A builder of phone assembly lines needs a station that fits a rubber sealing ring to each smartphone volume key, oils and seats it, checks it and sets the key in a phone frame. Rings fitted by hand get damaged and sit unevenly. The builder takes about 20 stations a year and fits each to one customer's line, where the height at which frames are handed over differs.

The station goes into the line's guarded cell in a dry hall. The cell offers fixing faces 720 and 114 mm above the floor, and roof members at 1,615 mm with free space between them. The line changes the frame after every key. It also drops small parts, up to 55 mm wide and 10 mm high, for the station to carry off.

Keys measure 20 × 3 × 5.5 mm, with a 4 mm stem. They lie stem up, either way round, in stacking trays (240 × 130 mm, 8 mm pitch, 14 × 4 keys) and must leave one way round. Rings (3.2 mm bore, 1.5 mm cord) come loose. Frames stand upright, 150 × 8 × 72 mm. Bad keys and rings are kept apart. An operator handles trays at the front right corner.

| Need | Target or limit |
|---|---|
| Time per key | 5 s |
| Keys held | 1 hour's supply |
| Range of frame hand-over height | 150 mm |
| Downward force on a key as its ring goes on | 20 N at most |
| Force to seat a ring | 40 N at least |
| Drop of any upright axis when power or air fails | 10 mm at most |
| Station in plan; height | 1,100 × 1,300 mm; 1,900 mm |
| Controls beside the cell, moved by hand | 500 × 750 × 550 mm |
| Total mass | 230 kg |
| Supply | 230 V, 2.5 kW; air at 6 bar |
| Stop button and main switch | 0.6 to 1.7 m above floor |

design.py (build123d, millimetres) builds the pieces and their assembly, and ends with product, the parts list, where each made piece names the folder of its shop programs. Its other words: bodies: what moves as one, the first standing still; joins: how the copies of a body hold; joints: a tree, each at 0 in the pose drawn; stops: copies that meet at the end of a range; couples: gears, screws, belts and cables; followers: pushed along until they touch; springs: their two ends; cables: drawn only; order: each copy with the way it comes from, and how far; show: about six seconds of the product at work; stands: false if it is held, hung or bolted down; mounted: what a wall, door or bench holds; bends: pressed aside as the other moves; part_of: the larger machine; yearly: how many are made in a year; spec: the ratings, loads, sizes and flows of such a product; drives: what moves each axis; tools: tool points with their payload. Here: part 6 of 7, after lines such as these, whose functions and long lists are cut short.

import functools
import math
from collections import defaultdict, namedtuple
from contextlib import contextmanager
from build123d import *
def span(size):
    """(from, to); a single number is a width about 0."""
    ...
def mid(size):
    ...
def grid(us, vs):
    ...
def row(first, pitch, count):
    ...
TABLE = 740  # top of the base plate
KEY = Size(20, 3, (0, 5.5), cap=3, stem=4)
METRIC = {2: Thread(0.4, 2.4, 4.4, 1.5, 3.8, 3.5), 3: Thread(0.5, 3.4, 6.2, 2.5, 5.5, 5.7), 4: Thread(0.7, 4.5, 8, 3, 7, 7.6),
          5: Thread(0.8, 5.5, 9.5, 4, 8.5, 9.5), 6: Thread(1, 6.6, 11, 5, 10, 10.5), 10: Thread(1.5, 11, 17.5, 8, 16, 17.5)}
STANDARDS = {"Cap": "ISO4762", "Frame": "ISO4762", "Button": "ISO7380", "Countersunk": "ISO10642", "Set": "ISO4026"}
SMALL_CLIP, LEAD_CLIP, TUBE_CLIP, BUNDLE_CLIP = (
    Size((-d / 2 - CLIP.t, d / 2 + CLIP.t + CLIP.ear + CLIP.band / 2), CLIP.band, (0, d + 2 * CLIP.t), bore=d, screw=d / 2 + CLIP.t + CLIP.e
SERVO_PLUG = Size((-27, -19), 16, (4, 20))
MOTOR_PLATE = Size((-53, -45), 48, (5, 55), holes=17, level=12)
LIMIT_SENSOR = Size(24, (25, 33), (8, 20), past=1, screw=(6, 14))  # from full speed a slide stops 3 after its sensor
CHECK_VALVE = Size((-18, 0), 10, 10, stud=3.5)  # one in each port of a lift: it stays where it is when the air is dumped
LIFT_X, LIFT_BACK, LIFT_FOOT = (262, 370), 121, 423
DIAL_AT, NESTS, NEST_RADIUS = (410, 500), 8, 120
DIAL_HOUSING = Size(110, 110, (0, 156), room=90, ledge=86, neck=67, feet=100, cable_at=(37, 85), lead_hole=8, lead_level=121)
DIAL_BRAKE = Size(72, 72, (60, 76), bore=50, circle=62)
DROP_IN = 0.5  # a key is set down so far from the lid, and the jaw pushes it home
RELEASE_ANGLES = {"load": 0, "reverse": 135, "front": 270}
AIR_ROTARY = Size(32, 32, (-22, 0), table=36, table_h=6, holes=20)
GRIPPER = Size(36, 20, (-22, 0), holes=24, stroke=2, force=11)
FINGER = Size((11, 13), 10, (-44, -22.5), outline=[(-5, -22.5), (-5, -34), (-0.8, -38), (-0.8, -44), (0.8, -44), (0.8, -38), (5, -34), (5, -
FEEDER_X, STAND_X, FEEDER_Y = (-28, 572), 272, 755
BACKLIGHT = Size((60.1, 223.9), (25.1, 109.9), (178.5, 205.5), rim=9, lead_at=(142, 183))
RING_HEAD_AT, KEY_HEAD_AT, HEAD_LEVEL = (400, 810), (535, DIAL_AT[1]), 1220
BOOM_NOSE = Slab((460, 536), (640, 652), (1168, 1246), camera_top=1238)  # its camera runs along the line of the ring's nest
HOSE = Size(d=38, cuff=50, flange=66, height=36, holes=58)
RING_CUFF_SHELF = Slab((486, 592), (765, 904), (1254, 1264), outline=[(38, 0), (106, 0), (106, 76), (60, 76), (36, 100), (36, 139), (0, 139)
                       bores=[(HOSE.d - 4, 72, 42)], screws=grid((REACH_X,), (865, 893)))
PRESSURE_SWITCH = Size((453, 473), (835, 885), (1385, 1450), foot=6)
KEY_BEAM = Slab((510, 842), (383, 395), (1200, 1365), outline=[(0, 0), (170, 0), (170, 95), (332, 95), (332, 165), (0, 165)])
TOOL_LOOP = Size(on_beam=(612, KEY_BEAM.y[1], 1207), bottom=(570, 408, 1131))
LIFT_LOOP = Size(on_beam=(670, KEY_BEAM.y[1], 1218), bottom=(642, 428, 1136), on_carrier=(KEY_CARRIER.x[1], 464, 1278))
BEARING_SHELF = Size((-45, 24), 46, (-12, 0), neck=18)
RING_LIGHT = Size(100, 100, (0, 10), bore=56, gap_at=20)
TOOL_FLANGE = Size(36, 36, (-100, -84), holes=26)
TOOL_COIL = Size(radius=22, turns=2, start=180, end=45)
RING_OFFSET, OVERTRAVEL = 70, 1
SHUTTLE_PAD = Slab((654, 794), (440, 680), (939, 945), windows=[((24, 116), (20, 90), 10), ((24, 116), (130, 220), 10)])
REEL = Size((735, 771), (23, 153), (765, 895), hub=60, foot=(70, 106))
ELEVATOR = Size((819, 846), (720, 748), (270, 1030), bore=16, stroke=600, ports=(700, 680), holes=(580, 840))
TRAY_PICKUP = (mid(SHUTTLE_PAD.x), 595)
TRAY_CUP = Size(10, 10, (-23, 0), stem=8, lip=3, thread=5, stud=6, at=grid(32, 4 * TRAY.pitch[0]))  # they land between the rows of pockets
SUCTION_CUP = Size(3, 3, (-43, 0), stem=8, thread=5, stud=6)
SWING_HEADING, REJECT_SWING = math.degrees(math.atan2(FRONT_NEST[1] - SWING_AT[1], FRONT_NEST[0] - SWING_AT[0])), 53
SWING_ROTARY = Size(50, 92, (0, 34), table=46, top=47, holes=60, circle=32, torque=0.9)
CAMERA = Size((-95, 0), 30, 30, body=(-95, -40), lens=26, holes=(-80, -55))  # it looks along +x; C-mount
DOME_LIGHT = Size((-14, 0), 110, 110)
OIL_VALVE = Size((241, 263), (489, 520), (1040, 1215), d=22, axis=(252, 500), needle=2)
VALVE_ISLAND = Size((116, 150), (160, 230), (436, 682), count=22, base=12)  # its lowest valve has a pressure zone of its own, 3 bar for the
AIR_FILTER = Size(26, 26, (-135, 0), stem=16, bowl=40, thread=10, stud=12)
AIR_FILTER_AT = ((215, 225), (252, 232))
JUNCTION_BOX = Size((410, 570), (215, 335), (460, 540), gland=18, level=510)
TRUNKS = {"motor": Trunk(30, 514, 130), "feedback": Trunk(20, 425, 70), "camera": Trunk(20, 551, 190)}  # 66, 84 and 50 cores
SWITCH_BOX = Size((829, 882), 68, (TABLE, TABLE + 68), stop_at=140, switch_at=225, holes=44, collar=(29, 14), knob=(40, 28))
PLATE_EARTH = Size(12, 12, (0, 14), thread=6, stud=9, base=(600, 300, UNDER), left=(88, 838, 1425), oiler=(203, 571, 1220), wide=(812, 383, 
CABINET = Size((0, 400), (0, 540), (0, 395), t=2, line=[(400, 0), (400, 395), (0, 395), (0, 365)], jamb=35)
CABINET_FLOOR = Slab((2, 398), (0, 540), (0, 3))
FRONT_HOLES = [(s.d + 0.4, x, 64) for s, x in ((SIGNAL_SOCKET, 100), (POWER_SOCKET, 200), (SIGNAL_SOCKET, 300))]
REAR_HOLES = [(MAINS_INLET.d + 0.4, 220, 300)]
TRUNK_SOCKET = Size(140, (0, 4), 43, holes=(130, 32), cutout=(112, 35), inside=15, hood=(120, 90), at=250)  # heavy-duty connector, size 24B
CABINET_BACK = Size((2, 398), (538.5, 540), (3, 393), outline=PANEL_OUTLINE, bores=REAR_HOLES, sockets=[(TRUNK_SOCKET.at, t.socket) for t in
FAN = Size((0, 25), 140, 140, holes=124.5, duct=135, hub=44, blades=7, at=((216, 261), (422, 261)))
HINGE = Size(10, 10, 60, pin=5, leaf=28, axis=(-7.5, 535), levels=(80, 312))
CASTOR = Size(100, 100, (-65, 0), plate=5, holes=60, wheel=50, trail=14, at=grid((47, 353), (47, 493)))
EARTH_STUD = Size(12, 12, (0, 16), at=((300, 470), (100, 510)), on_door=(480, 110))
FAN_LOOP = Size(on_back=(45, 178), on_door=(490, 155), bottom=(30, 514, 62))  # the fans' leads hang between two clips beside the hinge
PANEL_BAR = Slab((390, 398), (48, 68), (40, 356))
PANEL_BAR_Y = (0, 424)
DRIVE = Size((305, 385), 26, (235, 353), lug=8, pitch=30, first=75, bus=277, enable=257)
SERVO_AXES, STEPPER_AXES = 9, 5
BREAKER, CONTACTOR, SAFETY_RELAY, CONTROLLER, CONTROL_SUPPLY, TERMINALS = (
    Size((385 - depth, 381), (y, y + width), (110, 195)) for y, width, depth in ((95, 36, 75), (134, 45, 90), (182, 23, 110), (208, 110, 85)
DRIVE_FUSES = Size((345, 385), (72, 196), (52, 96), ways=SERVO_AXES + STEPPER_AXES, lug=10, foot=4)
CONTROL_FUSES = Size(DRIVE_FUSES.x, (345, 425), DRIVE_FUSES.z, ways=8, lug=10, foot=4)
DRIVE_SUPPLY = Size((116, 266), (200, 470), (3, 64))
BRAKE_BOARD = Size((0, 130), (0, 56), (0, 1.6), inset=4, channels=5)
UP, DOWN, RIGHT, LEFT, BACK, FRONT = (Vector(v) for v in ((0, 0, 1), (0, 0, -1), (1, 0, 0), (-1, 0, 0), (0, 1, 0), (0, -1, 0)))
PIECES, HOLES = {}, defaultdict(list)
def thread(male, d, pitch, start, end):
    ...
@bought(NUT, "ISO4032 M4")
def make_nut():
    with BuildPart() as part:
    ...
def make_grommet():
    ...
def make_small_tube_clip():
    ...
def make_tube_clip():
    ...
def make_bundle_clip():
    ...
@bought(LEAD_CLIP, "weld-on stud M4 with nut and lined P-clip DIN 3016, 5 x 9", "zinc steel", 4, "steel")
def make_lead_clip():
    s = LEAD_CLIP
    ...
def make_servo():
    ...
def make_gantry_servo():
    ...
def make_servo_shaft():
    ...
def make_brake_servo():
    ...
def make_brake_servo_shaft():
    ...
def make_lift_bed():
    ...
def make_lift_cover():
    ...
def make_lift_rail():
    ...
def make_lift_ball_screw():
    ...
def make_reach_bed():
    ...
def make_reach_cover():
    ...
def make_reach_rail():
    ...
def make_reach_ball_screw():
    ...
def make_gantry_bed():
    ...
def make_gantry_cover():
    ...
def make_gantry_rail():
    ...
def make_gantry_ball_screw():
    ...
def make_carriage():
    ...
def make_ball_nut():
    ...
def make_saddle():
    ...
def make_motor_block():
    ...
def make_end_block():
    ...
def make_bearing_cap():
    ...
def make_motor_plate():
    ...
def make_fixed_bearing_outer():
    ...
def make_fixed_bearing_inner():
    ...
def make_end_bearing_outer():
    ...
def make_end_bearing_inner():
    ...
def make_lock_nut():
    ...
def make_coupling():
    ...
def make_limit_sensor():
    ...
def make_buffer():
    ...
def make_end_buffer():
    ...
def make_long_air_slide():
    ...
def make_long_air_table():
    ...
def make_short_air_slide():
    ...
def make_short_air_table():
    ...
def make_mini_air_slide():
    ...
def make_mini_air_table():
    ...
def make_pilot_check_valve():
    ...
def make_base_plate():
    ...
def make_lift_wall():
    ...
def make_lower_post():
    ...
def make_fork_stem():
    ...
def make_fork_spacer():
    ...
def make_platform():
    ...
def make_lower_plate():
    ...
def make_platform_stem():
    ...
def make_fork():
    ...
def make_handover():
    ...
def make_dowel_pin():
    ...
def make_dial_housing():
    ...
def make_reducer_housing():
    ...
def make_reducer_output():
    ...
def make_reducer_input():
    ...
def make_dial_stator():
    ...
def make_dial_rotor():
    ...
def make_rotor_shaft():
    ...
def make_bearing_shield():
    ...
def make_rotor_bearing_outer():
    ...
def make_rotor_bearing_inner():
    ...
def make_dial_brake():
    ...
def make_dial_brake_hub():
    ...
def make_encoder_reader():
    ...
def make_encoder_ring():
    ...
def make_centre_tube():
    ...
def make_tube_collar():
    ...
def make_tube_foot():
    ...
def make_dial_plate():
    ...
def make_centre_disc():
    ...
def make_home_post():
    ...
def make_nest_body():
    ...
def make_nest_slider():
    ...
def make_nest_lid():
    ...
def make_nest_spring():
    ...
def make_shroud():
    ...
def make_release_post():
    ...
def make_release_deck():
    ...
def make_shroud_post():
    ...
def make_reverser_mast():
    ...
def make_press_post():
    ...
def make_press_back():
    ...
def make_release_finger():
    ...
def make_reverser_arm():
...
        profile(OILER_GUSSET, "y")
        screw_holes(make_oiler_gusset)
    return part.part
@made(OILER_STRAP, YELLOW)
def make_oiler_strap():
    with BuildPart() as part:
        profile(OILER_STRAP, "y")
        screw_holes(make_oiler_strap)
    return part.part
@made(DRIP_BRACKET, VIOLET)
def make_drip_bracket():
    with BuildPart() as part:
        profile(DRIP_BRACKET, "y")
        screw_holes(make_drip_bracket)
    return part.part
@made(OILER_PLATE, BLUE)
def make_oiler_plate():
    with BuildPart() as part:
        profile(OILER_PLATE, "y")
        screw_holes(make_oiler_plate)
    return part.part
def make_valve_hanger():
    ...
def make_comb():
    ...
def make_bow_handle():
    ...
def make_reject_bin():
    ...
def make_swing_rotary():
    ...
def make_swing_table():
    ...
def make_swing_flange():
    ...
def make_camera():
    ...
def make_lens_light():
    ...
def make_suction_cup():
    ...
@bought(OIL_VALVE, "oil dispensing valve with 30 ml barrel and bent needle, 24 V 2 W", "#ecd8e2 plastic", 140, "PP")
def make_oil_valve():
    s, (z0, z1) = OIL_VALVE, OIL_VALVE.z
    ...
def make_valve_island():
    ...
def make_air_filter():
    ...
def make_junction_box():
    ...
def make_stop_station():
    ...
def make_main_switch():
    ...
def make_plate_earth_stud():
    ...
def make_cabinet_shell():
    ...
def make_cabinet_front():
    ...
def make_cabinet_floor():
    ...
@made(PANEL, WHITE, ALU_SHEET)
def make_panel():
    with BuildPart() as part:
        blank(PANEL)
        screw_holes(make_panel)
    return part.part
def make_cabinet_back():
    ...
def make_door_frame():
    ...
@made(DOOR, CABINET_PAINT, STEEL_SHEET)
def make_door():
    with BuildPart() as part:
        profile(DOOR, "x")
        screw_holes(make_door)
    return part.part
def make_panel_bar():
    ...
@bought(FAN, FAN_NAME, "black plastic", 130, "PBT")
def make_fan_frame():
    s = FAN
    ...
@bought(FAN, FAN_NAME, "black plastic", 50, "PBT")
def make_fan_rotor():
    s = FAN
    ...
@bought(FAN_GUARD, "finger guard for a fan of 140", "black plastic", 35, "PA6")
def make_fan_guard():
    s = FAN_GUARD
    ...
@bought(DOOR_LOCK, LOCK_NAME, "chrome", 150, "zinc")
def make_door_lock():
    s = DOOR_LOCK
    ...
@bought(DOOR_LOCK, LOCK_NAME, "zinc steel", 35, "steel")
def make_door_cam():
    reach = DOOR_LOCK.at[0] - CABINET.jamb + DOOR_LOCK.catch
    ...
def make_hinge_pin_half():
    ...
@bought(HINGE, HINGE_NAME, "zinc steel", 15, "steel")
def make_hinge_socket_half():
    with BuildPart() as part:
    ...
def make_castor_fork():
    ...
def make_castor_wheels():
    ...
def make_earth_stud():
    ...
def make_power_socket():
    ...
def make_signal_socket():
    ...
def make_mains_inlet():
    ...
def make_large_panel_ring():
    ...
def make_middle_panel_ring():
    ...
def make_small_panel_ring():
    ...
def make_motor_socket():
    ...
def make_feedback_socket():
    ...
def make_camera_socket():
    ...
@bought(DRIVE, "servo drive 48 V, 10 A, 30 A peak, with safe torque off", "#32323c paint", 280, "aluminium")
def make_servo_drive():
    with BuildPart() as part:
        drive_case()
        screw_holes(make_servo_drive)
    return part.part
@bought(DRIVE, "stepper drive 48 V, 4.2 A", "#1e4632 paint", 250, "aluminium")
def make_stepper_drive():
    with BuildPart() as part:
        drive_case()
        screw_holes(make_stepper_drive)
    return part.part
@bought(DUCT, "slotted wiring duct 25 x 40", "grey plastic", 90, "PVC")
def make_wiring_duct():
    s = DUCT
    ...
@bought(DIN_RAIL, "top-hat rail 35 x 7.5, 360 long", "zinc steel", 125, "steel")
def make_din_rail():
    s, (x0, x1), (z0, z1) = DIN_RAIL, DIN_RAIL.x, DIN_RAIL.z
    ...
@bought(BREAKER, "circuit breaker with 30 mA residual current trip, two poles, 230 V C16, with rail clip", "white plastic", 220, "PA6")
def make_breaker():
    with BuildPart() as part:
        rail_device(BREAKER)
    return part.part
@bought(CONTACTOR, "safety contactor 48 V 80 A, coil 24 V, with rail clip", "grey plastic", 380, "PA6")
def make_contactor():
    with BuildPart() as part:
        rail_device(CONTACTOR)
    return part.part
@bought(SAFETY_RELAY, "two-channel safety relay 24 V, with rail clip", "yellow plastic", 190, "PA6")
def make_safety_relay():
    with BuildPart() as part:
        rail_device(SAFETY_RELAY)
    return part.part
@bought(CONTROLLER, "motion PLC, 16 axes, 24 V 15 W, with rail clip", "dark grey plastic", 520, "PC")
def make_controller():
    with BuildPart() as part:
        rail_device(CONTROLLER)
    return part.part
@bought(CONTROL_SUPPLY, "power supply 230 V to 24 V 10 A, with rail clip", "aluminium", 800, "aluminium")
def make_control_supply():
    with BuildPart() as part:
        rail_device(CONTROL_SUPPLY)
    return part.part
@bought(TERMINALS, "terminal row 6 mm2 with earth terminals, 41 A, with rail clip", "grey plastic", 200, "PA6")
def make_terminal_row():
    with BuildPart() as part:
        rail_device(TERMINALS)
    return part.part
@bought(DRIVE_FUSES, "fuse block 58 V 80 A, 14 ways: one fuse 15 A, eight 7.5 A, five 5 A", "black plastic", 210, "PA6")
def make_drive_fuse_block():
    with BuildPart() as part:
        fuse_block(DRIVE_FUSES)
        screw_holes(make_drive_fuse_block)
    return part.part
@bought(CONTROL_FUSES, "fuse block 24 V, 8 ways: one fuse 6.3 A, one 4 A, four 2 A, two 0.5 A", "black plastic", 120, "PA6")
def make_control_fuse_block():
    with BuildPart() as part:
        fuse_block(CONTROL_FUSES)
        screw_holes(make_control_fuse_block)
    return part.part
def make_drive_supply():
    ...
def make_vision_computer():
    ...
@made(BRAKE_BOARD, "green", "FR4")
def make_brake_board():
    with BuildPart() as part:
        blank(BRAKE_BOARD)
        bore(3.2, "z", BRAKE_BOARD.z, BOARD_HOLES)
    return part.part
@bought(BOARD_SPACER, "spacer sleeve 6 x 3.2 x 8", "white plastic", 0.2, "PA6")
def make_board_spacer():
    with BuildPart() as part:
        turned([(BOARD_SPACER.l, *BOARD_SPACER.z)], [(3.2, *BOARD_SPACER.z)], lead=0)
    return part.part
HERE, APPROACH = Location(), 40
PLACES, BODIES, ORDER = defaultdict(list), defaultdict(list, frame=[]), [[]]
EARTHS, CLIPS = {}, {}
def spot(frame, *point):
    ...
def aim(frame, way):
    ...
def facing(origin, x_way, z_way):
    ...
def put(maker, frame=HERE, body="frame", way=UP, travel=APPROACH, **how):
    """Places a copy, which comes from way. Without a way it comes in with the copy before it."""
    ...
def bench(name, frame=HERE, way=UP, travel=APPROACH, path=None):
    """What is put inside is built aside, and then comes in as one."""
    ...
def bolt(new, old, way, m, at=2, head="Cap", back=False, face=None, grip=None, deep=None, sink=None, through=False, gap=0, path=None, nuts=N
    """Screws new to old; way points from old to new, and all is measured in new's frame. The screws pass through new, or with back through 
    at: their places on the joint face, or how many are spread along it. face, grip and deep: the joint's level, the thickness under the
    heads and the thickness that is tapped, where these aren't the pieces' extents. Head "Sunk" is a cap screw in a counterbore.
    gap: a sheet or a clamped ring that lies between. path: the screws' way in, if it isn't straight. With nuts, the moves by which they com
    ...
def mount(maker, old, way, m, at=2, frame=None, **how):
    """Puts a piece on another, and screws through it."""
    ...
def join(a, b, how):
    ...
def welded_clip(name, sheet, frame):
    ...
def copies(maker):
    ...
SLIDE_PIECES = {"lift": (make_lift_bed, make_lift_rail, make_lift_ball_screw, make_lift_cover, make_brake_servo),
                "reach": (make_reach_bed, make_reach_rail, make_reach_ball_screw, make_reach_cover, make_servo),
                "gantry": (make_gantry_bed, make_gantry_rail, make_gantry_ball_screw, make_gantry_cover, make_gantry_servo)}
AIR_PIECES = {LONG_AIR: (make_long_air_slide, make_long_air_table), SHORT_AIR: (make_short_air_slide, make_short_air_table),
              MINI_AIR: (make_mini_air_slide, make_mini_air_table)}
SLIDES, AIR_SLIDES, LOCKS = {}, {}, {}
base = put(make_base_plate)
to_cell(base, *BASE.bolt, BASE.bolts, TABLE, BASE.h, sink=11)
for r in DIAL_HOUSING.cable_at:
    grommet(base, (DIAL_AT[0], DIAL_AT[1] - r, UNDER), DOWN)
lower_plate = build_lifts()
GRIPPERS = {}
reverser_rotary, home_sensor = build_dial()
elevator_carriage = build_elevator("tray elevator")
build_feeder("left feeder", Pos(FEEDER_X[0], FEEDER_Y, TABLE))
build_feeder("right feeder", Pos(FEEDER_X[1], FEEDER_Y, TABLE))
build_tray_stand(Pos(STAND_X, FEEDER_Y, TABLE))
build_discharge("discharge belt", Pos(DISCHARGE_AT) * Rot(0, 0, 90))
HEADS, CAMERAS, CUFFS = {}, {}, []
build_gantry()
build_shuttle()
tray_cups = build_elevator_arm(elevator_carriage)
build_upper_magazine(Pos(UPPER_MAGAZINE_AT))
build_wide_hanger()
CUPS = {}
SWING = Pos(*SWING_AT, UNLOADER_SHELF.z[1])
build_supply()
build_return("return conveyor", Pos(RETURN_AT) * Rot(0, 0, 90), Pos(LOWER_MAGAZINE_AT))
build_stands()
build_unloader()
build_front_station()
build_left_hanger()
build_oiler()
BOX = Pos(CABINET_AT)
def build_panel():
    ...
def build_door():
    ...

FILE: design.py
def build_cabinet():
    with bench("cabinet", way=LEFT):
        floor = put(make_cabinet_floor, BOX)
        shell = put(make_cabinet_shell, BOX)
        join(shell, floor, "weld")
        bars = [put(make_panel_bar, BOX * Pos(0, y, 0), way=LEFT) for y in PANEL_BAR_Y]
        front, back = put(make_cabinet_front, BOX, way=FRONT), put(make_cabinet_back, BOX, way=BACK)
        jambs = put(make_door_frame, BOX, way=LEFT)
        for piece in (*bars, front, back, jambs):
            join(piece, shell, "weld")
        for z in HINGE.levels:
            join(put(make_hinge_pin_half, BOX * Pos(*HINGE.axis, z), way=LEFT), jambs, "weld")
        for at in EARTH_STUD.at:
            join(put(make_earth_stud, BOX * Pos(*at, CABINET_FLOOR.h), path=[[0, 0, APPROACH], [0, mid(CABINET.y) - at[1], 0], [-CABINET.l, 0, 0]]), floor, "weld")
        x, z = FAN_LOOP.on_back
        welded_clip("cabinet", back, BOX * facing((x, CABINET_BACK.y[0], z), RIGHT, FRONT))
        for x, y in CASTOR.at:
            fork = put(make_castor_fork, BOX * Pos(x, y, 0), way=DOWN)
            put(make_castor_wheels, fork.frame * Pos(0, -CASTOR.trail, CASTOR.z[0] + CASTOR.wheel / 2), way=None)
            bolt(fork, floor, DOWN, 4, grid(CASTOR.holes, CASTOR.holes), "Button", back=True, deep=CASTOR.plate,
                 path=[[0, 0, APPROACH], [0, mid(CABINET.y) - y, 0], [-CABINET.l, 0, 0]],
                 nuts=[[[0, 0, -5], [u, 0, 0], [0, 0, CASTOR.z[0]]] for u, _ in grid(CASTOR.holes, CASTOR.holes)])
        signal, power = (make_signal_socket, make_middle_panel_ring), (make_power_socket, make_large_panel_ring)
        frames = [BOX * Pos(x, 0, z) for _, x, z in FRONT_HOLES] + [BOX * Pos(x, CABINET.w, z) * Rot(0, 0, 180) for _, x, z in CABINET_BACK.bores]
        for frame, (fitting, nut) in zip(frames, (signal, power, signal, (make_mains_inlet, make_small_panel_ring))):
            put(fitting, frame, way=FRONT, travel=60)
            put(nut, frame, path=[aim(frame, BACK * 100), [-CABINET.l, 0, 0]])
        for maker, (x, z) in zip((make_motor_socket, make_feedback_socket, make_camera_socket), CABINET_BACK.sockets):
            mount(maker, back, BACK, 4, grid(*TRUNK_SOCKET.holes), BOX * Pos(x, CABINET.w, z), nuts=[[[0, -100, 0], [-CABINET.l, 0, 0]]] * 4)
        with bench("panel", way=LEFT, travel=CABINET.l):
            panel = build_panel()
        for bar in bars:
            bolt(bar, panel, RIGHT, 5, grid((mid(PANEL_BAR.y),), (60, 215)), "Button", back=True)
        for maker in (make_drive_supply, make_vision_computer):
            bolt(put(maker, BOX, path=[[0, 0, APPROACH], [-CABINET.l, 0, 0]]), floor, UP, 4, head="Button", back=True, deep=8)
        build_door()


build_cabinet()


# ---- Hoses, cables and air tubes
CABLES = []
HYBRID, SIGNAL, SENSOR, AIR, AIR_BUNDLE, WIRE = (6, "black rubber"), (4, "grey plastic"), (2.5, "black rubber"), (4, "blue plastic"), (8, "blue plastic"), (4, "red plastic")
MAINS, DRIVE_FEED, EARTH = (9, "black rubber"), (14, "red plastic"), (4, "green plastic")  # 3 x 2.5, 2 x 16 and 4 mm2
DUCT_LEVEL = 680  # runs under the base plate


def cable(kind, *way, frame=HERE):
    """A cable through points. A name among them is the body that carries the points after it; a point may be (point, direction)."""
    body, stops = "frame", []
    for item in way:
        if isinstance(item, str):
            body = item
        else:
            point, along = item if len(item) == 2 else (item, None)
            stops.append((body, Vector(spot(frame, *point)), along))
    legs = [(b[1] - a[1]).normalized() for a, b in zip(stops, stops[1:])]
    CABLES.append({"d": kind[0], "finish": kind[1], "through": [[body, spot(HERE, *point), aim(frame, along) if along else aim(HERE, (a + b).normalized())]
                                                                 for (body, point, along), a, b in zip(stops, legs[:1] + legs, legs + legs[-1:])]})


def plug(motor, out=30):
    """The last two points of a cable that ends in a servo's socket."""
    level = motor.maker.size.z[0] + mid(SERVO_PLUG.z)
    return [motor.body, *(spot(motor.frame, SERVO_PLUG.x[0] - gap, 0, level) for gap in (out, 0))]


def port(name, out=18):
    """The last two points of a tube that ends in an air slide, or in its check valve."""
    slide = AIR_SLIDES[name]
    s = slide.maker.size
    return [slide.body, *(spot(slide.frame, s.x[0] - CHECK_VALVE.l * (name in LOCKS) - gap, s.w / 4, s.deck / 2) for gap in (out, -3))]


def camera_plug(name, out=25):
    """The last two points of a cable that ends in a camera's socket."""
    return [CAMERAS[name].body, *(spot(CAMERAS[name].frame, CAMERA.x[0] - 14 - gap, 0, 0) for gap in (out, 0))]


def earth_lug(title):
    """The last two points of a lead that ends on a plate's earth stud."""
    return [spot(EARTHS[title].frame, 0, 0, PLATE_EARTH.h + gap) for gap in (20, 0)]


def outlet(k):
    """The first two points of a cable that leaves the junction box upward."""
    x, y = JUNCTION_BOX.x[0] + 15 + 24 * (k % 6), JUNCTION_BOX.y[1] - 15 - 30 * (k // 6)
    return [(x, y, JUNCTION_BOX.z[1]), (x, y, JUNCTION_BOX.z[1] + 60 + 15 * (k // 6))]


def valve(k):
    """The first points of a tube that leaves the valve island."""
    x, y, z = VALVE_ISLAND.x[0] + 10, VALVE_ISLAND.y[1], VALVE_ISLAND.z[1] - 17 - 10.1 * k
    return [((x, y, z), BACK), (x + 14, y + 18, z), (x + 50, y + 28 + k, z + 8), (x + 75, y + 55 + k, 668 - k)]


def arch(first, second, springing, lean=()):
    """The way through a hose, from inside one cuff to inside another; the second leg leans by x and y."""
    a, foot = (Vector(spot(cuff.frame, 0, 0, 10)) for cuff in (first, second))
    b = foot + Vector(*lean)
    over = Vector(b.X - a.X, b.Y - a.Y, 0)
    return [first.body, (tuple(a), UP), ((a.X, a.Y, springing[0]), UP), (((a.X + b.X) / 2, (a.Y + b.Y) / 2, mid(springing) + over.length / 2), over.normalized()),
            second.body, ((b.X, b.Y, springing[1]), DOWN), *[(tuple(foot + UP * z), DOWN) for z in (HOSE.height, 0)[not lean:]]]


def clipped(name, along, x=0, y=0):
    """A lead's point in an upright clip, so far off the clip's middle."""
    holder = CLIPS[name]
    return [holder.body, (spot(Pos(x, y, 0) * holder.frame, 0, 0, mid(holder.maker.size.z)), along)]


def on_carriage(x, y):
    """A lead's way from the front hose, under its shelf and through both clips on the ring head's carriage; x and y are its place in the bundle."""
    cuff, level = CUFFS[4].frame.position, RING_CUFF_SHELF.z[0]
    bend = (cuff.Y - RING_CUFF_SHELF.y[0] + mid(BUNDLE_CLIP.z)) / 2
    return [((cuff.X + x, cuff.Y - y, level), DOWN), ((cuff.X + x, cuff.Y - bend, level - bend + y), FRONT), *clipped("ring cuff", UP, x, y),
            *clipped("ring carrier", UP, x, y)]


def coil(head, hand, lane):
    """A tube's way down round a head's spindle, from clip to clip. hand is 1 for anticlockwise from above; the tube lies lane above the pair's middle."""
    s, top, bottom = TOOL_COIL, BEARING_SHELF.z[0] - mid(TUBE_CLIP.z), TOOL_FLANGE.z[1] + mid(TUBE_CLIP.z)
    angle = 360 * s.turns + hand * (s.end - s.start) % 360
    steps, slope, way = math.ceil(angle / 90), (bottom - top) / (s.radius * math.radians(angle)), []
    for k in range(steps + 1):
        place = HEADS[head][0] * Rot(0, 0, s.start + hand * angle * k / steps)
        along = Vector(aim(place, Vector(0, hand, slope * (0 < k < steps)).normalized()))
        way += [head + (" lift" if k <= steps / 2 else " turn"), (spot(place, s.radius, 0, top + lane + (bottom - top) * k / steps), along)]
    return way


def lay_machine_cables():
    hoses = arch(CUFFS[1], CUFFS[4], (1480, 1472), (47, 0)), arch(CUFFS[2], CUFFS[3], (1420, 1395), (46, -22)), arch(CUFFS[0], CUFFS[6], (1440, 1492))
    for hose in hoses:
        cable((HOSE.d, "white plastic"), *hose)
    x, y = DIAL_AT
    near, far = (y - r for r in DIAL_HOUSING.cable_at)
    for k, name in enumerate(("platform lift", "fork lift")):
        cable(HYBRID, (410, 240 + 25 * k, 500), (370, 240 + 25 * k, 495), (320 + 30 * k, 235 + 20 * k, 440), (LIFT_X[k], 190, 300), *plug(SLIDES[name].motor))
    leads = TABLE + DIAL_HOUSING.lead_level
    cable(HYBRID, *outlet(0), ((x, far, 700), UP), ((x, far, leads - 28), UP), ((x, y - 57, leads), BACK), (x, y - 33, leads - 1))
    cable(SIGNAL, *outlet(1), ((x, near - 3, 700), UP), ((x, near - 3, 775), UP), (x, near, TABLE + DIAL_BRAKE.z[0]))
    round_shaft = (615, 560, DUCT_LEVEL - 30), (645, 780, DUCT_LEVEL - 30)  # clear of the trays that the elevator lowers
    for k, x0 in enumerate(FEEDER_X):
        riser = [*round_shaft[:2 * k], (x0 + 200, 740 + 75 * k, DUCT_LEVEL - 20), ((x0 + 220, 820, 715), UP)]
        cable(HYBRID, *outlet(6 + 5 * k), *riser, (x0 + 205, 810, 790), (x0 + 135, 790, 850), ((x0 + 91, 790, 857), LEFT))
        cable(SIGNAL, *outlet(12 + 5 * k), *round_shaft[:2 * k], ((x0 + 205, 835, 700), UP), ((x0 + 205, 835, 790), UP), ((x0 + 205, 880, 835), BACK),
              ((x0 + 150, 912, 885), UP), ((x0 + BACKLIGHT.lead_at[0], 892, TABLE + BACKLIGHT.lead_at[1]), FRONT), ((x0 + BACKLIGHT.lead_at[0], 865, TABLE + BACKLIGHT.lead_at[1]), FRONT))
    cable(HYBRID, *outlet(7), (280, 860, DUCT_LEVEL - 10), ((280, 940, 720), UP), (275, 940, 860), (180, 945, 900), *plug(SLIDES["ring head x"].motor, 90))
    to_boom = [*round_shaft, (815, 915, DUCT_LEVEL - 20), ((850, 950, 720), UP), (848, 935, 940), ((839, 891, 1015), UP), *hoses[1], ((568, 945, 1175), DOWN)]
    to_head = [*round_shaft, (820, 900, DUCT_LEVEL - 20), ((858, 938, 720), UP), (876, 915, 880), (876, 850, 965), ((848, 823, 1020), UP), *hoses[0]]
    cable(HYBRID, *outlet(2), *to_boom, (570, 990, 1140), (515, 1090, 1145), *plug(SLIDES["ring head y"].motor))
    lift, _, socket = plug(HEADS["ring head"][1])
    cable(HYBRID, *outlet(3), *to_head, *on_carriage(-4, 0), lift, ((385, 880, 1495), LEFT), ((340, 843, 1500), FRONT), (socket, RIGHT))
    cable(SIGNAL, *outlet(4), *to_head, *on_carriage(-1, -4.5), (482, 830, 1425), (468, 892, 1435), (415, 885, 1420), ((398, 864, 1385), DOWN))
    cable(SIGNAL, *outlet(4), *to_head, *on_carriage(-1, 4.5), (484, 845, 1412), (468, 892, 1426), *camera_plug("head"))
    cable(SIGNAL, *outlet(8), *to_boom, (560, 890, 1135), (500, 700, 1130), ((473, BOOM_NOSE.y[0], 1130), FRONT))
    along_edge = (780, 400, DUCT_LEVEL - 10), (862, 480, DUCT_LEVEL - 10)
    to_hanger = [*along_edge, (870, 680, DUCT_LEVEL - 10), ((874, 733, 730), UP), ((874, 733, 880), UP), ((855, 733, 1030), UP), *hoses[2], ((825, 428, 1432), DOWN)]
    cable(HYBRID, *outlet(5), *to_hanger, (780, 410, 1390), (560, 405, 1385), (428, 385, 1375), *plug(SLIDES["key head x"].motor, 36))
    cable(HYBRID, *outlet(9), *to_hanger, (810, 480, 1385), (760, 515, 1300), "key head x", (670, 525, 1280), ((639, 525, 1315), UP), ((639, 525, 1375), UP),
          (560, 540, 1480), (485, 535, 1500), *plug(HEADS["key head"][1], 24))
    cable(SIGNAL, *outlet(10), *to_hanger, (780, 400, 1402), (650, 392, 1395), (610, 374, 1360), ((600, 376, 1278), DOWN))
    cable(SIGNAL, *outlet(13), *to_hanger, (780, 405, 1410), (570, 410, 1400), (532, 400, 1388), ((523, 383, 1388), FRONT))
    cable(HYBRID, *outlet(14), *along_edge, (856, 650, DUCT_LEVEL), (852, 705, 760), *plug(SLIDES["shuttle"].motor))
    cable(HYBRID, (410, 290, 480), (385, 290, 470), (385, 285, 400), (470, 270, 240), (575, 258, 235), (600, 258, 275), ((568, 258, 290), LEFT))
    cable(HYBRID, (560, 335, 475), (590, 470, 480), (610, 580, 290), (720, 625, 265), (745, 630, 305), ((710, 630, 323), LEFT))
    for name, slide in SLIDES.items():
        frame, end = slide.bed.frame, MOTOR_PLATE.x[0] + slide.motor.maker.size.z[0] + mid(SERVO_PLUG.z)
        for k, sensor in enumerate(slide.sensors):
            start, lane = spot(frame.inverse() * sensor.frame, LIMIT_SENSOR.x[0], 0, 0)[0], (mid(LIMIT_SENSOR.y), 12 - 8 * k)
            cable(SENSOR, slide.bed.body, (start, lane[0], 12), ((start - 22, *lane), LEFT), ((end + 25, *lane), LEFT), ((end, SERVO_PLUG.y[1], 9), FRONT), frame=frame)
    for frame, _, light in HEADS.values():
        cable(SENSOR, light.body, (-30, 32, RING_LIGHT.h), (-30, 32, 90), (-24, 24, 262), ((-24, SERVO_PLUG.y[1], 280), FRONT), frame=frame)
    to_left = (390, 350, 650), (200, 860, DUCT_LEVEL), ((178, 940, 720), UP), ((178, 940, 780), UP), (125, 975, 950), (120, 950, 1250)
    cable(SIGNAL, *outlet(15), *to_left, (125, 880, 1410), *camera_plug("feeder"))
    cable(EARTH, *outlet(15), *to_left, (120, 890, 1405), (135, 858, 1425), *earth_lug("Left spine"))
    cable(EARTH, *outlet(6), (200, 480, 650), ((135, 665, 725), UP), (150, 600, 1000), (148, 571, 1185), *earth_lug("Oiler spine"))
    cable(EARTH, *outlet(10), *to_hanger, ((812, 395, 1375), FRONT), (812, 345, 1360), *earth_lug("Key beam"))
    cable(EARTH, *outlet(5), *earth_lug("Base plate"))
    cable(SENSOR, *outlet(5), (600, 420, 660), ((664, 440, 730), UP), (620, 580, 770), (470, 665, 800), *(spot(home_sensor.frame, 0, mid(LIMIT_SENSOR.y), z) for z in (-20, LIMIT_SENSOR.z[0])))
    cable(HYBRID, *outlet(13), ((470, 205, 725), UP), (430, 290, 800), (375, 312, 850), "unloader drop", (spot(SWING, 0, SWING_ROTARY.y[1], 17), FRONT))
    cable(SIGNAL, *outlet(17), ((548, 195, 725), UP), (600, 195, 765), (770, 180, 770), ((SWITCH_BOX.x[0], SWITCH_BOX.stop_at + 20, mid(SWITCH_BOX.z)), RIGHT))
    cable(SENSOR, "ring head y", (405, 857, 1373), (415, 857, 1410), ((PRESSURE_SWITCH.x[0], 860, 1408), RIGHT))
    cable(HYBRID, (410, 315, 520), (300, 300, 500), (160, 275, 490), ((140, VALVE_ISLAND.y[1], 490), FRONT))
    cable(SIGNAL, *outlet(6), (200, 480, 650), ((140, 665, 725), UP), (165, 600, 1000), (170, 500, 1190), (205, 485, 1255), "oiler", (245, 498, 1255),
          ((*OIL_VALVE.axis, OIL_VALVE.z[1] + 10), DOWN))
    cable(SIGNAL, *outlet(11), ((545, 185, 730), UP), (600, 180, 758), (765, 172, 758), (797, 122, 780), ((787, 88, 812), LEFT))
    cable(SIGNAL, *outlet(16), (170, 500, DUCT_LEVEL - 10), ((110, 515, 725), UP), (95, 360, 780), (125, 325, 890), (112, 255, 945), (98, 240, 1010), *camera_plug("press"))
    cable(SENSOR, (-85, CAMERA.y[1], 0), (-65, 38, 0), (DOME_LIGHT.x[0], 42, 0), frame=CAMERAS["press"].frame)
    cable(AIR_BUNDLE, *valve(19), (400, 400, 650), *to_head, *on_carriage(3, 0), (493, 845, 1432), (460, 903, 1438), (400, 885, 1425), ((386, 866, 1385), DOWN))
    cable(AIR_BUNDLE, *valve(19), (450, 335, 650), *to_hanger, (780, 402, 1395), (630, 392, 1400), (585, 374, 1360), ((575, 376, 1278), DOWN))


def lay_air_tubes():
    x, y = DIAL_AT
    for k, (fx, fy) in enumerate(AIR_FILTER_AT):
        cable(AIR_BUNDLE, ((fx, fy + AIR_FILTER.w / 2, 335), BACK), (fx - 30, 275 + 12 * k, 345), (140, 280 + 12 * k, 405), ((144, VALVE_ISLAND.y[1], 443 + 10 * k), FRONT))
    to_dial = (200, 390, 655), (x - 60, y - 20, 655), ((x, y, 705), UP), ((x, y, 950), UP)
    up_front, up_left = [(440, 250, 665), ((465, 205, 725), UP)], [(150, 580, 665), ((150, 660, 725), UP)]
    behind = (440, 295, 790), (300, 300, 830)
    to_elevator = (560, 560, 665), (640, 775, 665)
    cup = lambda name, *points: [name, *(spot(CUPS[name].frame, *p) for p in (*points, (-SUCTION_CUP.stem / 2, 0, -2.5)))]
    runs = ([*to_dial, (x - 5, y + 5, 1050), *port("reverser lift", 20)],
            [*to_dial, (x - 12, y - 6, 1035), "reverser lift", *(spot(reverser_rotary.frame, -a, AIR_ROTARY.y[1] + b, -10) for a, b in ((20, 25), (0, 0)))],
            [*to_dial, (x - 16, y - 10, 1015), "reverser turn", (x - 75, y + 35, 1000), spot(GRIPPERS["reverser"].frame, GRIPPER.x[1], 0, -8)],
            [*up_front, (445, 235, 820), *port("front release")],
            [(480, 315, 665), (580, 400, 665), ((664, 450, 730), UP), (640, 485, 840), *port("load release")],
            [*up_left, (215, 670, 840), *port("reverse release")],
            [(120, 460, 665), ((105, 530, 725), UP), (200, 420, 800), (225, 400, 1000), (275, 408, 1090), *port("press")],
            [*up_left, (195, 640, 1000), (222, 630, 1250), (226, 590, 1390), *port("oiler")],
            [*up_front, (420, 158, 765), ((330, 156, 755), LEFT), ((200, 160, 755), LEFT), (70, 175, 775), (42, 100, 830), *port("left clamp", 28)],
            [*up_front, *behind, (230, 260, 880), (222, 245, 1010), *port("transfer")],
            [*up_front, *behind, (275, 280, 950), (280, 190, 1075), "transfer", (290, 100, 1115), *port("transfer lift")],
            [*up_front, *behind, (268, 280, 950), (275, 170, 985), *cup("transfer lift", (-30, 50, 10), (-22, 5, -2))],
            [*up_front, *behind, (270, 265, 930), *port("unloader lift", 24)],
            [*up_front, *behind, (300, 285, 980), *port("unloader drop", 24)],
            [*to_elevator, (800, 805, 690), *(spot(LOCKS["tray elevator"][0].frame, CHECK_VALVE.x[0] - gap, 0, 0) for gap in (18, -3))],
            [*up_front, (430, 225, 900), *cup("unloader swing", (-140, -25, -50), (-110, 0, -10), (-40, 0, -3))],
            [(480, 240, 665), ((545, 205, 725), UP), (560, 215, 940), *port("left escapement")],
            [(250, 290, 560), (300, 280, 440), (420, 330, 250), (660, 260, 205), *port("stacker lift", 28)],
            [(480, 220, 655), ((550, 175, 725), UP), (600, 170, 755), (770, 165, 752), (800, 120, 790), ((787, 88, 830), LEFT)])
    for k, run in enumerate(runs):
        cable(AIR, *valve(k), *run)
    cable(AIR, *valve(VALVE_ISLAND.count - 1), *up_front, (540, 130, 775), (585, 80, 790), *port("right clamp", 24))
    cable(AIR, *valve(16), (450, 335, 665), (760, 410, 665), ((800, 435, 725), UP), (860, 430, 790), (900, 400, 900), (895, 260, 985), *port("right escapement"))
    for tray_cup, (side, _) in zip(tray_cups, TRAY_CUP.at):  # one tube hangs in a loop beside the elevator, and branches on its arm
        cable(AIR, *valve(20), *to_elevator, ((690, 738, 630), DOWN), ((690, 738, 400), DOWN), ((744, 738, 400), UP), "tray elevator", ((744, 738, 990), UP), (TRAY_PICKUP[0], 670, 1018),
              spot(tray_cup.frame, -side, 14, -8), spot(tray_cup.frame, -side / 4, 0, -8))
    cable((6, "#f0eecd plastic"), (mid(REEL.x), mid(REEL.y), REEL.z[1] + 3), "shuttle", (mid(REEL.x), 500, REEL.z[1] + 3), (749, 528, REEL.z[1] + 3))
    cable(AIR, "ring head y", (412, 848, 1373), (420, 842, 1420), *port("ring head lift", 22))
    round_beam = lambda z: [((650, 378, z), RIGHT), ((680, 369, z), RIGHT), ((700, mid(KEY_BEAM.y), z), BACK)]
    cable(AIR, *round_beam(1262), (681, 406, 1247), *clipped("lift loop", DOWN), LIFT_LOOP.bottom, *clipped("key carrier", UP), ((616, 462, 1420), UP), (600, 475, 1445),
          *port("key head lift", 22))
    # A tool's tubes hang in a loop that takes the head's lift, and their coil takes its turn
    side_port = lambda name: spot(AIR_SLIDES[name].frame, -8, 10, 4)
    for lane, name, near in zip(span(AIR[0]), ("stripper", "spreader"), ((364, 837, 1072), (348, 837, 1092))):
        cable(AIR, "ring head y", ((390 + lane, 860, 1285), DOWN), ((386 + lane, 910, 1205), DOWN), "ring head lift", ((382 + lane, 878, 1172), FRONT),
              *coil("ring head", 1, lane), (385 - lane, 835, 1130 + lane), "ring float", (near, DOWN), (side_port(name), FRONT))
    tails = ((((555, 472, 1108), DOWN), (side_port("key insertion"), BACK)),
             ((556, 467, 1112), "key insertion", ((538, 462, 1055), DOWN), (spot(GRIPPERS["key"].frame, GRIPPER.x[0], 0, -8), BACK)))
    for lane, tail in zip(span(AIR[0]), tails):
        cable(AIR, *round_beam(1272 + lane), ((665, 411, 1266 + lane), LEFT), *clipped("tool loop", DOWN, -lane), spot(Pos(0, 0, lane), *TOOL_LOOP.bottom),
              "key head lift", (520, 445, 1175 + lane), *coil("key head", -1, lane), (559, 490 - lane, 1138 + lane), *tail)


def lay_trunks():
    """From the cabinet's back along the floor and up to the junction box; the mains cable from the main switch lies beside them."""
    slant, level = (RIGHT + FRONT).normalized(), JUNCTION_BOX.level
    on_floor = lambda d, lane, x: [((80 + lane, 1040 + lane, d / 2), slant), ((x - 110, 1230 + 2 * lane - x, d / 2), slant)]
    for t, lane in zip(TRUNKS.values(), (0, -19, 19)):
        x, y, z = spot(BOX, TRUNK_SOCKET.at, CABINET.w + TRUNK_SOCKET.hood[1], t.socket)
        cable((t.d, "dark grey plastic"), ((x, y, z), BACK), ((x + 125, y + 110 + lane, 0.6 * z), Vector(1, 0, -0.4).normalized()), *on_floor(t.d, lane, t.gland),
              ((t.gland, 570, 150), UP), ((t.gland, 570, level - 110), UP), ((t.gland, 460, level), FRONT), (t.gland, JUNCTION_BOX.y[1] + JUNCTION_BOX.gland, level))
    _, x, z = REAR_HOLES[0]
    cable(MAINS, (spot(BOX, x, CABINET.w + 18, z), BACK), (-200, 1270, 220), *on_floor(MAINS[0], 32, 580), ((580, 570, 150), UP), ((580, 570, 520), UP), (660, 410, 660),
          ((714, 382, 725), UP), (770, 270, 775), ((SWITCH_BOX.x[0], SWITCH_BOX.switch_at, mid(SWITCH_BOX.z)), RIGHT))


def lay_cabinet_wires():
    face = lambda s, dz=0: (s.x[0], mid(s.y), mid(s.z) + dz)
    fuse = lambda s, k: [(s.x[0] - gap, s.y[0] + s.lug + (k + 0.5) * (s.w - 2 * s.lug) / s.ways, s.z[1] - 10) for gap in (0, 50)]
    socket = lambda name, dx=0: [((TRUNK_SOCKET.at + dx, CABINET.w - TRUNK_SOCKET.inside - gap, TRUNKS[name].socket), BACK) for gap in (30, 0)]
    wire = functools.partial(cable, frame=BOX)
    between = lambda a, b, dz: wire(WIRE, face(a, dz), (240, mid(a.y), 152 + dz), (240, mid(b.y), 152 + dz), face(b, dz))
    stud, terminals = CABINET_FLOOR.h + EARTH_STUD.h, DRIVE_SUPPLY.y[0]
    # Mains and earth
    wire(MAINS, (220, 495, 300), (220, 420, 290), (230, 150, 215), (275, 113, 170), face(BREAKER, 15))
    wire(MAINS, face(BREAKER), (250, 113, 130), (170, 140, 55), ((150, terminals, 35), BACK))
    wire(MAINS, face(BREAKER, -8), (240, 105, 120), (200, 60, 70), (200, 26, 64))
    between(BREAKER, CONTROL_SUPPLY, -18)
    wire(EARTH, (220, 495, 295), (230, 450, 260), (300, 415, 170), face(TERMINALS, 15))
    wire(EARTH, face(TERMINALS, -15), (315, 415, 120), (305, 455, 50), (*EARTH_STUD.at[0], stud))
    wire(EARTH, (*EARTH_STUD.at[1], stud), (48, 498, 38), (22, 474, 42), "door", (50, 450, 48), (100, 462, 80), (62, 480, 112),
         ((EARTH_STUD.h, *EARTH_STUD.on_door), LEFT))  # the door's strap is finely stranded, and lies in one open turn
    wire(EARTH, face(TERMINALS, 8), (245, 400, 160), (240, 355, 160), face(CONTROL_SUPPLY, 8))
    wire(EARTH, face(TERMINALS, -8), (235, 395, 120), (180, 200, 85), (172, 170, 55), ((172, terminals, 35), BACK))
    wire(EARTH, face(TERMINALS), (300, 425, 145), *socket("motor", 45))
    # 48 V
    wire(DRIVE_FEED, ((215, terminals, 35), FRONT), (210, 150, 75), (235, 150, 140), (face(CONTACTOR, 8), RIGHT))
    wire(DRIVE_FEED, (face(CONTACTOR, -12), LEFT), (250, 150, 102), (295, 136, 64), (face(DRIVE_FUSES, -10), RIGHT))
    for k in range(DRIVE_FUSES.ways):
        y = DRIVE.first + k * DRIVE.pitch
        wire(WIRE, *fuse(DRIVE_FUSES, k), (255, 125, 160), (255, (125 + y) / 2, 230), (275, y, 264), (297, y, 267))
        wire(HYBRID, (297, y, 315), (262, y, 310), (215, (y + 400) / 2, 210), *socket("motor"))
        wire(SIGNAL, (297, y, 329), (255, y, 324), (195, (y + 400) / 2, 205), (215, 465, 85), *socket("feedback", -20))
    # 24 V
    wire(WIRE, face(CONTROL_SUPPLY, -8), (245, 350, 115), (290, 380, 76), face(CONTROL_FUSES, -10))
    wire(WIRE, *fuse(CONTROL_FUSES, 0), (200, 360, 110), (110, 370, 130))
    wire(WIRE, *fuse(CONTROL_FUSES, 1), (280, 440, 78), *socket("feedback", 30))
    wire(WIRE, *fuse(CONTROL_FUSES, 2), (245, 320, 100), (255, 268, 140), face(CONTROLLER, -6))
    for k in (3, 4):
        wire(WIRE, *fuse(CONTROL_FUSES, k), (235, 310, 100), (240, 200, 150), face(SAFETY_RELAY, 6 * k - 20))
    (back_x, back_z), (door_y, door_z), off = FAN_LOOP.on_back, FAN_LOOP.on_door, mid(LEAD_CLIP.z)
    for k, lane, (y, z) in zip((6, 7), span(SENSOR[0]), FAN.at):
        wire(SENSOR, *fuse(CONTROL_FUSES, k), (150, 430, 180), (70, 515, 212), ((back_x + lane, CABINET_BACK.y[0] - off, back_z), DOWN),
             spot(Pos(lane, -lane, 0), *FAN_LOOP.bottom), (10 + lane, 494 - lane, 92), "door", ((off + lane, door_y, door_z), UP),
             ((10 + lane, door_y - 22, 177), FRONT), (15 + lane, y + 20, 174), ((15, y, z - FAN.h / 2), UP))
    # Stop circuit, brakes and signals
    between(SAFETY_RELAY, CONTACTOR, 17)
    for kind, source, level, count in ((SIGNAL, (CONTROLLER.x[0], CONTROLLER.y[0] + 12, 165), DRIVE.bus, SERVO_AXES + STEPPER_AXES),
                                       (SENSOR, face(SAFETY_RELAY, 8), DRIVE.enable, SERVO_AXES)):  # field bus and safe torque off, looped from drive to drive
        wire(kind, (source, LEFT), (240, 160, 200), (245, 90, level - 15), ((297, DRIVE.first, level + 2), RIGHT))
        for y in row(DRIVE.first, DRIVE.pitch, count - 1):
            wire(kind, ((297, y, level - 2), LEFT), ((282, y + DRIVE.pitch / 2, level), BACK), ((297, y + DRIVE.pitch, level + 2), RIGHT))
    wire(SIGNAL, face(SAFETY_RELAY, -10), (235, 210, 130), (235, 440, 80), *socket("feedback"))
    wire(WIRE, face(SAFETY_RELAY, -18), (258, 200, 115), (310, 300, 95), (365, 314, 91))
    wire(SIGNAL, face(CONTROLLER, -18), (280, 265, 110), (320, 305, 55), (368, 311, 52))
    for k in range(BRAKE_BOARD.channels):
        wire(SIGNAL, (365, 286 - 17 * k, 91), (325, 292 - 17 * k, 88), (285, 400, 98), *socket("motor", 25))
    wire(SIGNAL, face(CONTROLLER, 15), (220, 240, 160), (110, 90, 75), (100, 26, 64))
    wire(SIGNAL, face(CONTROLLER, -12), (250, 220, 115), (295, 90, 68), (300, 26, 64))
    wire(SIGNAL, face(CONTROLLER), (240, 290, 135), (245, 430, 85), *socket("feedback", 15))
    wire(SIGNAL, face(CONTROLLER, 8), (200, 290, 150), (110, 320, 130))
    wire((16, "grey plastic"), ((110, 410, 120), RIGHT), (215, 435, 165), *socket("camera"))  # five camera and five light leads in a sleeve


lay_machine_cables()
lay_air_tubes()
lay_trunks()
lay_cabinet_wires()

# ---- One cycle: a key goes from the tray to its nest, a ring from the feeder onto a key, the dial steps on, and the other stations work.
# Then a bad key goes to the bin, the next ring comes from the right feeder, and the elevator makes the trip for an empty tray
TO_NEST_X, TO_NEST_Y = DIAL_AT[0] - RING_HEAD_AT[0], RING_HEAD_AT[1] - RING_OFFSET - DIAL_AT[1] - NEST_RADIUS
RING_DOWN = {"ring head lift": 50, "ring float": OVERTRAVEL}
LOWERED = {**RING_DOWN, "key head lift": 50, "reverser lift": 20, "unloader lift": 50}
GRIPPED = {**{f"{name} jaw {k}": FINGER.x[0] - KEY.l / 2 for name in GRIPPERS for k in (1, 2)}, **{name + " release": 5 for name in RELEASE_ANGLES}}
PLACING, SEATING = {"key insertion": 5, "spreader": 5, "unloader drop": 50}, {"oiler": 20, "press": 20}


def undone(*moves):
    return {name: 0 for move in moves for name in move}

SHOW = [{"move": move, "seconds": seconds} for seconds, move in (
    (0.7, {"key head x": 175, "key head turn": 90, "shuttle": 52, "ring head x": -160, "left feeder": 240, "right feeder": -240, "discharge belt": -360,
           "return conveyor": -360, "fork lift": -50, "platform lift": -100, "transfer lift": -20}),
    (0.3, {**LOWERED, **SEATING, "fork lift": -18}),
    (0.15, GRIPPED),
    (0.35, {**undone(LOWERED, SEATING), "platform lift": 0, "left clamp": 20, "right clamp": 19}),
    (0.8, {"key head x": DIAL_AT[0] + NEST_RADIUS - DROP_IN - KEY_HEAD_AT[0], "key head turn": 0, "ring head x": TO_NEST_X, "ring head y": TO_NEST_Y,
           "ring head turn": 90, "reverser turn": 180, "unloader swing": 180}),
    (0.3, {**LOWERED, **PLACING}),
    (0.2, {**undone(GRIPPED), "stripper": 5}),
    (0.3, {**undone(LOWERED, PLACING), "stripper": 0}),
    (0.6, {"dial": 360 / NESTS, "reverser turn": 0, "unloader swing": 0, "ring head y": 0, "shuttle": mid(SHUTTLE_PAD.y) - TRAY_PICKUP[1]}),
    (0.5, {"transfer": -50, "ring head x": 200, "ring head turn": 180, "key head x": 0, "tray lift": 50, "unloader lift": 50}),
    (0.25, {**RING_DOWN, "transfer lift": 0, "tray lift": 0, "unloader lift": 0}),
    (0.8, {**undone(RING_DOWN), "transfer lift": -20, "shuttle": 340, "unloader swing": REJECT_SWING}),
    (0.8, {"transfer": 0, "tray elevator": ELEVATOR.stroke, "unloader lift": 50, "ring head x": 0, "ring head turn": 0}),
    (0.8, {"transfer lift": 0, "tray elevator": 0, "unloader lift": 0, "dial": 720 / NESTS, "return conveyor": -900}),
    (0.7, {"left clamp": 0, "right clamp": 0, "shuttle": 0, "unloader swing": 0}))]

for title, holes in HOLES.items():
    tapped = [thread(False, h.m, METRIC[h.m].pitch, h.at, Vector(h.at) + Vector(h.along) * h.depth) for h in holes if h.kind in ("tapped", "blind")]
    if tapped and "bought" in PIECES[title]:
        PIECES[title]["threads"] = PIECES[title].get("threads", []) + tapped
for title in PLACES.keys() - PIECES.keys():
    head, _, size = title.split()
    PIECES[title] = {"bought": f"{STANDARDS[head]} {size}", **({"hosted": True} if head == "Frame" else {})}

if __name__ == "__main__":
    assembly = Compound(children=[
        *copies(make_base_plate),  # Base plate
        *copies(make_grommet),  # Grommet
        *copies(make_lift_wall),  # Lift wall
        *copies(make_lift_bed),  # Lift bed
        *copies(make_lift_rail),  # Lift rail
        *copies(make_carriage),  # Carriage
        *copies(make_saddle),  # Saddle
        *copies(make_ball_nut),  # Ball nut
        *copies(make_lift_ball_screw),  # Lift ball screw
        *copies(make_motor_block),  # Motor block
        *copies(make_fixed_bearing_outer),  # Fixed bearing outer
        *copies(make_fixed_bearing_inner),  # Fixed bearing inner
        *copies(make_bearing_cap),  # Bearing cap
        *copies(make_buffer),  # Buffer
        *copies(make_lock_nut),  # Lock nut
        *copies(make_end_block),  # End block
        *copies(make_end_bearing_outer),  # End bearing outer
        *copies(make_end_bearing_inner),  # End bearing inner
        *copies(make_end_buffer),  # End buffer
        *copies(make_coupling),  # Coupling
        *copies(make_motor_plate),  # Motor plate
        *copies(make_brake_servo),  # Brake servo
        *copies(make_brake_servo_shaft),  # Brake servo shaft
        *copies(make_limit_sensor),  # Limit sensor
        *copies(make_lift_cover),  # Lift cover
        *copies(make_platform_stem),  # Platform stem
        *copies(make_fork_stem),  # Fork stem
        *copies(make_platform),  # Platform
        *copies(make_handover),  # Handover
        *copies(make_fork_spacer),  # Fork spacer
        *copies(make_fork),  # Fork
        *copies(make_lower_post),  # Lower post
        *copies(make_lower_plate),  # Lower plate
        *copies(make_tube_foot),  # Tube foot
        *copies(make_dowel_pin),  # Dowel pin
        *copies(make_centre_tube),  # Centre tube
        *copies(make_home_post),  # Home post
        *copies(make_dial_housing),  # Dial housing
        *copies(make_dial_stator),  # Dial stator
        *copies(make_reducer_housing),  # Reducer housing
        *copies(make_reducer_output),  # Reducer output
        *copies(make_reducer_input),  # Reducer input
        *copies(make_rotor_shaft),  # Rotor shaft
        *copies(make_dial_rotor),  # Dial rotor
        *copies(make_bearing_shield),  # Bearing shield
        *copies(make_rotor_bearing_outer),  # Rotor bearing outer
        *copies(make_rotor_bearing_inner),  # Rotor bearing inner
        *copies(make_dial_brake),  # Dial brake
        *copies(make_dial_brake_hub),  # Dial brake hub
        *copies(make_encoder_reader),  # Encoder reader
        *copies(make_encoder_ring),  # Encoder ring
        *copies(make_dial_plate),  # Dial plate
        *copies(make_nest_body),  # Nest body
        *copies(make_nest_spring),  # Nest spring
        *copies(make_nest_slider),  # Nest slider
        *copies(make_nest_lid),  # Nest lid
        *copies(make_tube_collar),  # Tube collar
        *copies(make_centre_disc),  # Centre disc
        *copies(make_reverser_mast),  # Reverser mast
        *copies(make_short_air_slide),  # Short air slide
        *copies(make_short_air_table),  # Short air table
        *copies(make_pilot_check_valve),  # Pilot check valve
        *copies(make_reverser_arm),  # Reverser arm
        *copies(make_air_rotary),  # Air rotary
        *copies(make_air_rotary_table),  # Air rotary table
        *copies(make_gripper_adapter),  # Gripper adapter
        *copies(make_gripper),  # Gripper
        *copies(make_gripper_jaw),  # Gripper jaw
        *copies(make_finger),  # Finger
        *copies(make_release_post),  # Release post
        *copies(make_release_deck),  # Release deck
        *copies(make_mini_air_slide),  # Mini air slide
        *copies(make_mini_air_table),  # Mini air table
        *copies(make_release_finger),  # Release finger
        *copies(make_shroud_post),  # Shroud post
        *copies(make_shroud),  # Shroud
        *copies(make_press_back),  # Press back
        *copies(make_press_punch),  # Press punch
        *copies(make_press_cheek),  # Press cheek
        *copies(make_press_post),  # Press post
        *copies(make_elevator_bracket),  # Elevator bracket
        *copies(make_elevator_cylinder),  # Elevator cylinder
        *copies(make_elevator_carriage),  # Elevator carriage
        *copies(make_feeder_foot),  # Feeder foot
        *copies(make_feeder_front),  # Feeder front
        *copies(make_feeder_tie),  # Feeder tie
        *copies(make_feeder_bed),  # Feeder bed
        *copies(make_backlight),  # Backlight
        *copies(make_feeder_roller),  # Feeder roller
        *copies(make_feeder_idler),  # Feeder idler
        *copies(make_feeder_belt),  # Feeder belt
        *copies(make_feeder_back),  # Feeder back
        *copies(make_long_stepper),  # Long stepper
        *copies(make_long_stepper_shaft),  # Long stepper shaft
        *copies(make_roller_bearing_housing),  # Roller bearing housing
        *copies(make_roller_bearing_inner),  # Roller bearing inner
        *copies(make_pulley),  # Pulley
        *copies(make_timing_belt),  # Timing belt
        *copies(make_feeder_guide),  # Feeder guide
        *copies(make_stand_deck),  # Stand deck
        *copies(make_stand_rail),  # Stand rail
        *copies(make_ring_tray),  # Ring tray
        *copies(make_discharge_bed),  # Discharge bed
        *copies(make_discharge_side),  # Discharge side
        *copies(make_discharge_roller),  # Discharge roller
        *copies(make_discharge_idler),  # Discharge idler
        *copies(make_discharge_belt),  # Discharge belt
        *copies(make_stepper),  # Stepper
        *copies(make_stepper_shaft),  # Stepper shaft
        *copies(make_discharge_cover),  # Discharge cover
        *copies(make_discharge_leg),  # Discharge leg
        *copies(make_discharge_foot),  # Discharge foot
        *copies(make_gantry_column),  # Gantry column
        *copies(make_gantry_beam),  # Gantry beam
        *copies(make_gantry_bed),  # Gantry bed
        *copies(make_gantry_rail),  # Gantry rail
        *copies(make_gantry_ball_screw),  # Gantry ball screw
        *copies(make_gantry_servo),  # Gantry servo
        *copies(make_servo_shaft),  # Servo shaft
        *copies(make_gantry_cover),  # Gantry cover
        *copies(make_rail_riser),  # Rail riser
        *copies(make_tray_bracket),  # Tray bracket
        *copies(make_cable_tray),  # Cable tray
        *copies(make_hose_shelf),  # Hose shelf
        *copies(make_hose_cuff),  # Hose cuff
        *copies(make_boom_foot),  # Boom foot
        *copies(make_boom_web),  # Boom web
        *copies(make_boom),  # Boom
        *copies(make_cuff_shelf),  # Cuff shelf
        *copies(make_reach_bed),  # Reach bed
        *copies(make_reach_rail),  # Reach rail
        *copies(make_reach_ball_screw),  # Reach ball screw
        *copies(make_servo),  # Servo
        *copies(make_reach_cover),  # Reach cover
        *copies(make_boom_nose),  # Boom nose
        *copies(make_housed_camera),  # Housed camera
        *copies(make_ring_saddle_plate),  # Ring saddle plate
        *copies(make_ring_carrier),  # Ring carrier
        *copies(make_long_air_slide),  # Long air slide
        *copies(make_long_air_table),  # Long air table
        *copies(make_lift_plate),  # Lift plate
        *copies(make_bearing_shelf),  # Bearing shelf
        *copies(make_spindle_bearing_outer),  # Spindle bearing outer
        *copies(make_spindle_bearing_inner),  # Spindle bearing inner
        *copies(make_ring_light),  # Ring light
        *copies(make_spindle),  # Spindle
        *copies(make_gear_shelf),  # Gear shelf
        *copies(make_gearbox),  # Gearbox
        *copies(make_gearbox_output),  # Gearbox output
        *copies(make_gearbox_input),  # Gearbox input
        *copies(make_tool_flange),  # Tool flange
        *copies(make_float_plate),  # Float plate
        *copies(make_float_hanger),  # Float hanger
        *copies(make_float_slide),  # Float slide
        *copies(make_float_table),  # Float table
        *copies(make_float_spring),  # Float spring
        *copies(make_float_back),  # Float back
        *copies(make_sleeve_foot),  # Sleeve foot
        *copies(make_pickup_sleeve),  # Pickup sleeve
        *copies(make_spreader_holder),  # Spreader holder
        *copies(make_spreader),  # Spreader
        *copies(make_stripper),  # Stripper
        *copies(make_tube_clip),  # Tube clip
        *copies(make_bundle_clip),  # Bundle clip
        *copies(make_ring_cuff_shelf),  # Ring cuff shelf
        *copies(make_valve_bracket),  # Valve bracket
        *copies(make_head_valves),  # Head valves
        *copies(make_camera),  # Camera
        *copies(make_pressure_switch),  # Pressure switch
        *copies(make_shuttle_foot),  # Shuttle foot
        *copies(make_shuttle_end),  # Shuttle end
        *copies(make_shuttle_leg),  # Shuttle leg
        *copies(make_shuttle_girder),  # Shuttle girder
        *copies(make_shuttle_arm),  # Shuttle arm
        *copies(make_pad_hanger),  # Pad hanger
        *copies(make_pad_riser),  # Pad riser
        *copies(make_shuttle_pad),  # Shuttle pad
        *copies(make_pad_frame),  # Pad frame
        *copies(make_tray),  # Tray
        *copies(make_elevator_riser),  # Elevator riser
        *copies(make_elevator_arm),  # Elevator arm
        *copies(make_tray_cup),  # Tray cup
        *copies(make_hose_reel),  # Hose reel
        *copies(make_magazine_back),  # Magazine back
        *copies(make_magazine_side),  # Magazine side
        *copies(make_magazine_post),  # Magazine post
        *copies(make_magazine_liner),  # Magazine liner
        *copies(make_magazine_leg),  # Magazine leg
        *copies(make_escapement_shelf),  # Escapement shelf
        *copies(make_escapement_blade),  # Escapement blade
        *copies(make_leg_foot),  # Leg foot
        *copies(make_hood),  # Hood
        *copies(make_hood_back),  # Hood back
        *copies(make_hood_skirt),  # Hood skirt
        *copies(make_hood_side),  # Hood side
        *copies(make_reel_guard),  # Reel guard
        *copies(make_guard_cheek),  # Guard cheek
        *copies(make_guard_bar),  # Guard bar
        *copies(make_wide_top),  # Wide top
        *copies(make_wide_web),  # Wide web
        *copies(make_wide_cheek),  # Wide cheek
        *copies(make_key_beam),  # Key beam
        *copies(make_glare_shield),  # Glare shield
        *copies(make_plate_earth_stud),  # Plate earth stud
        *copies(make_key_saddle_plate),  # Key saddle plate
        *copies(make_key_carrier),  # Key carrier
        *copies(make_key_cuff_shelf),  # Key cuff shelf
        *copies(make_small_tube_clip),  # Small tube clip
        *copies(make_tool_plate),  # Tool plate
        *copies(make_tool_back),  # Tool back
        *copies(make_gripper_holder),  # Gripper holder
        *copies(make_wide_cuff_shelf),  # Wide cuff shelf
        *copies(make_valve_hanger),  # Valve hanger
        *copies(make_valve_island),  # Valve island
        *copies(make_air_filter),  # Air filter
        *copies(make_junction_box),  # Junction box
        *copies(make_stop_station),  # Stop station
        *copies(make_main_switch),  # Main switch
        *copies(make_return_side),  # Return side
        *copies(make_return_tie),  # Return tie
        *copies(make_return_drive_shaft),  # Return drive shaft
        *copies(make_return_roller),  # Return roller
        *copies(make_return_idler_shaft),  # Return idler shaft
        *copies(make_return_bed),  # Return bed
        *copies(make_return_belt),  # Return belt
        *copies(make_return_wall),  # Return wall
        *copies(make_return_guide),  # Return guide
        *copies(make_stacker_riser),  # Stacker riser
        *copies(make_stacker_pad),  # Stacker pad
        *copies(make_return_stop),  # Return stop
        *copies(make_return_leg),  # Return leg
        *copies(make_stacking_latch),  # Stacking latch
        *copies(make_splice_plate),  # Splice plate
        *copies(make_bin_shelf),  # Bin shelf
        *copies(make_bin_leg),  # Bin leg
        *copies(make_reject_bin),  # Reject bin
        *copies(make_camera_post),  # Camera post
        *copies(make_camera_brace),  # Camera brace
        *copies(make_post_foot),  # Post foot
        *copies(make_camera_deck),  # Camera deck
        *copies(make_camera_bracket),  # Camera bracket
        *copies(make_lens_light),  # Lens light
        *copies(make_unloader_post),  # Unloader post
        *copies(make_unloader_link),  # Unloader link
        *copies(make_unloader_back),  # Unloader back
        *copies(make_unloader_shelf),  # Unloader shelf
        *copies(make_swing_rotary),  # Swing rotary
        *copies(make_swing_table),  # Swing table
        *copies(make_swing_flange),  # Swing flange
        *copies(make_swing_mast),  # Swing mast
        *copies(make_swing_arm),  # Swing arm
        *copies(make_suction_cup),  # Suction cup
        *copies(make_holder_front),  # Holder front
        *copies(make_bow_handle),  # Bow handle
        *copies(make_holder_side),  # Holder side
        *copies(make_holder_back),  # Holder back
        *copies(make_holder_ledge),  # Holder ledge
        *copies(make_comb_bar),  # Comb bar
        *copies(make_comb),  # Comb
        *copies(make_column_foot),  # Column foot
        *copies(make_column_plate),  # Column plate
        *copies(make_column_web),  # Column web
        *copies(make_column_shelf),  # Column shelf
        *copies(make_clamp_foot),  # Clamp foot
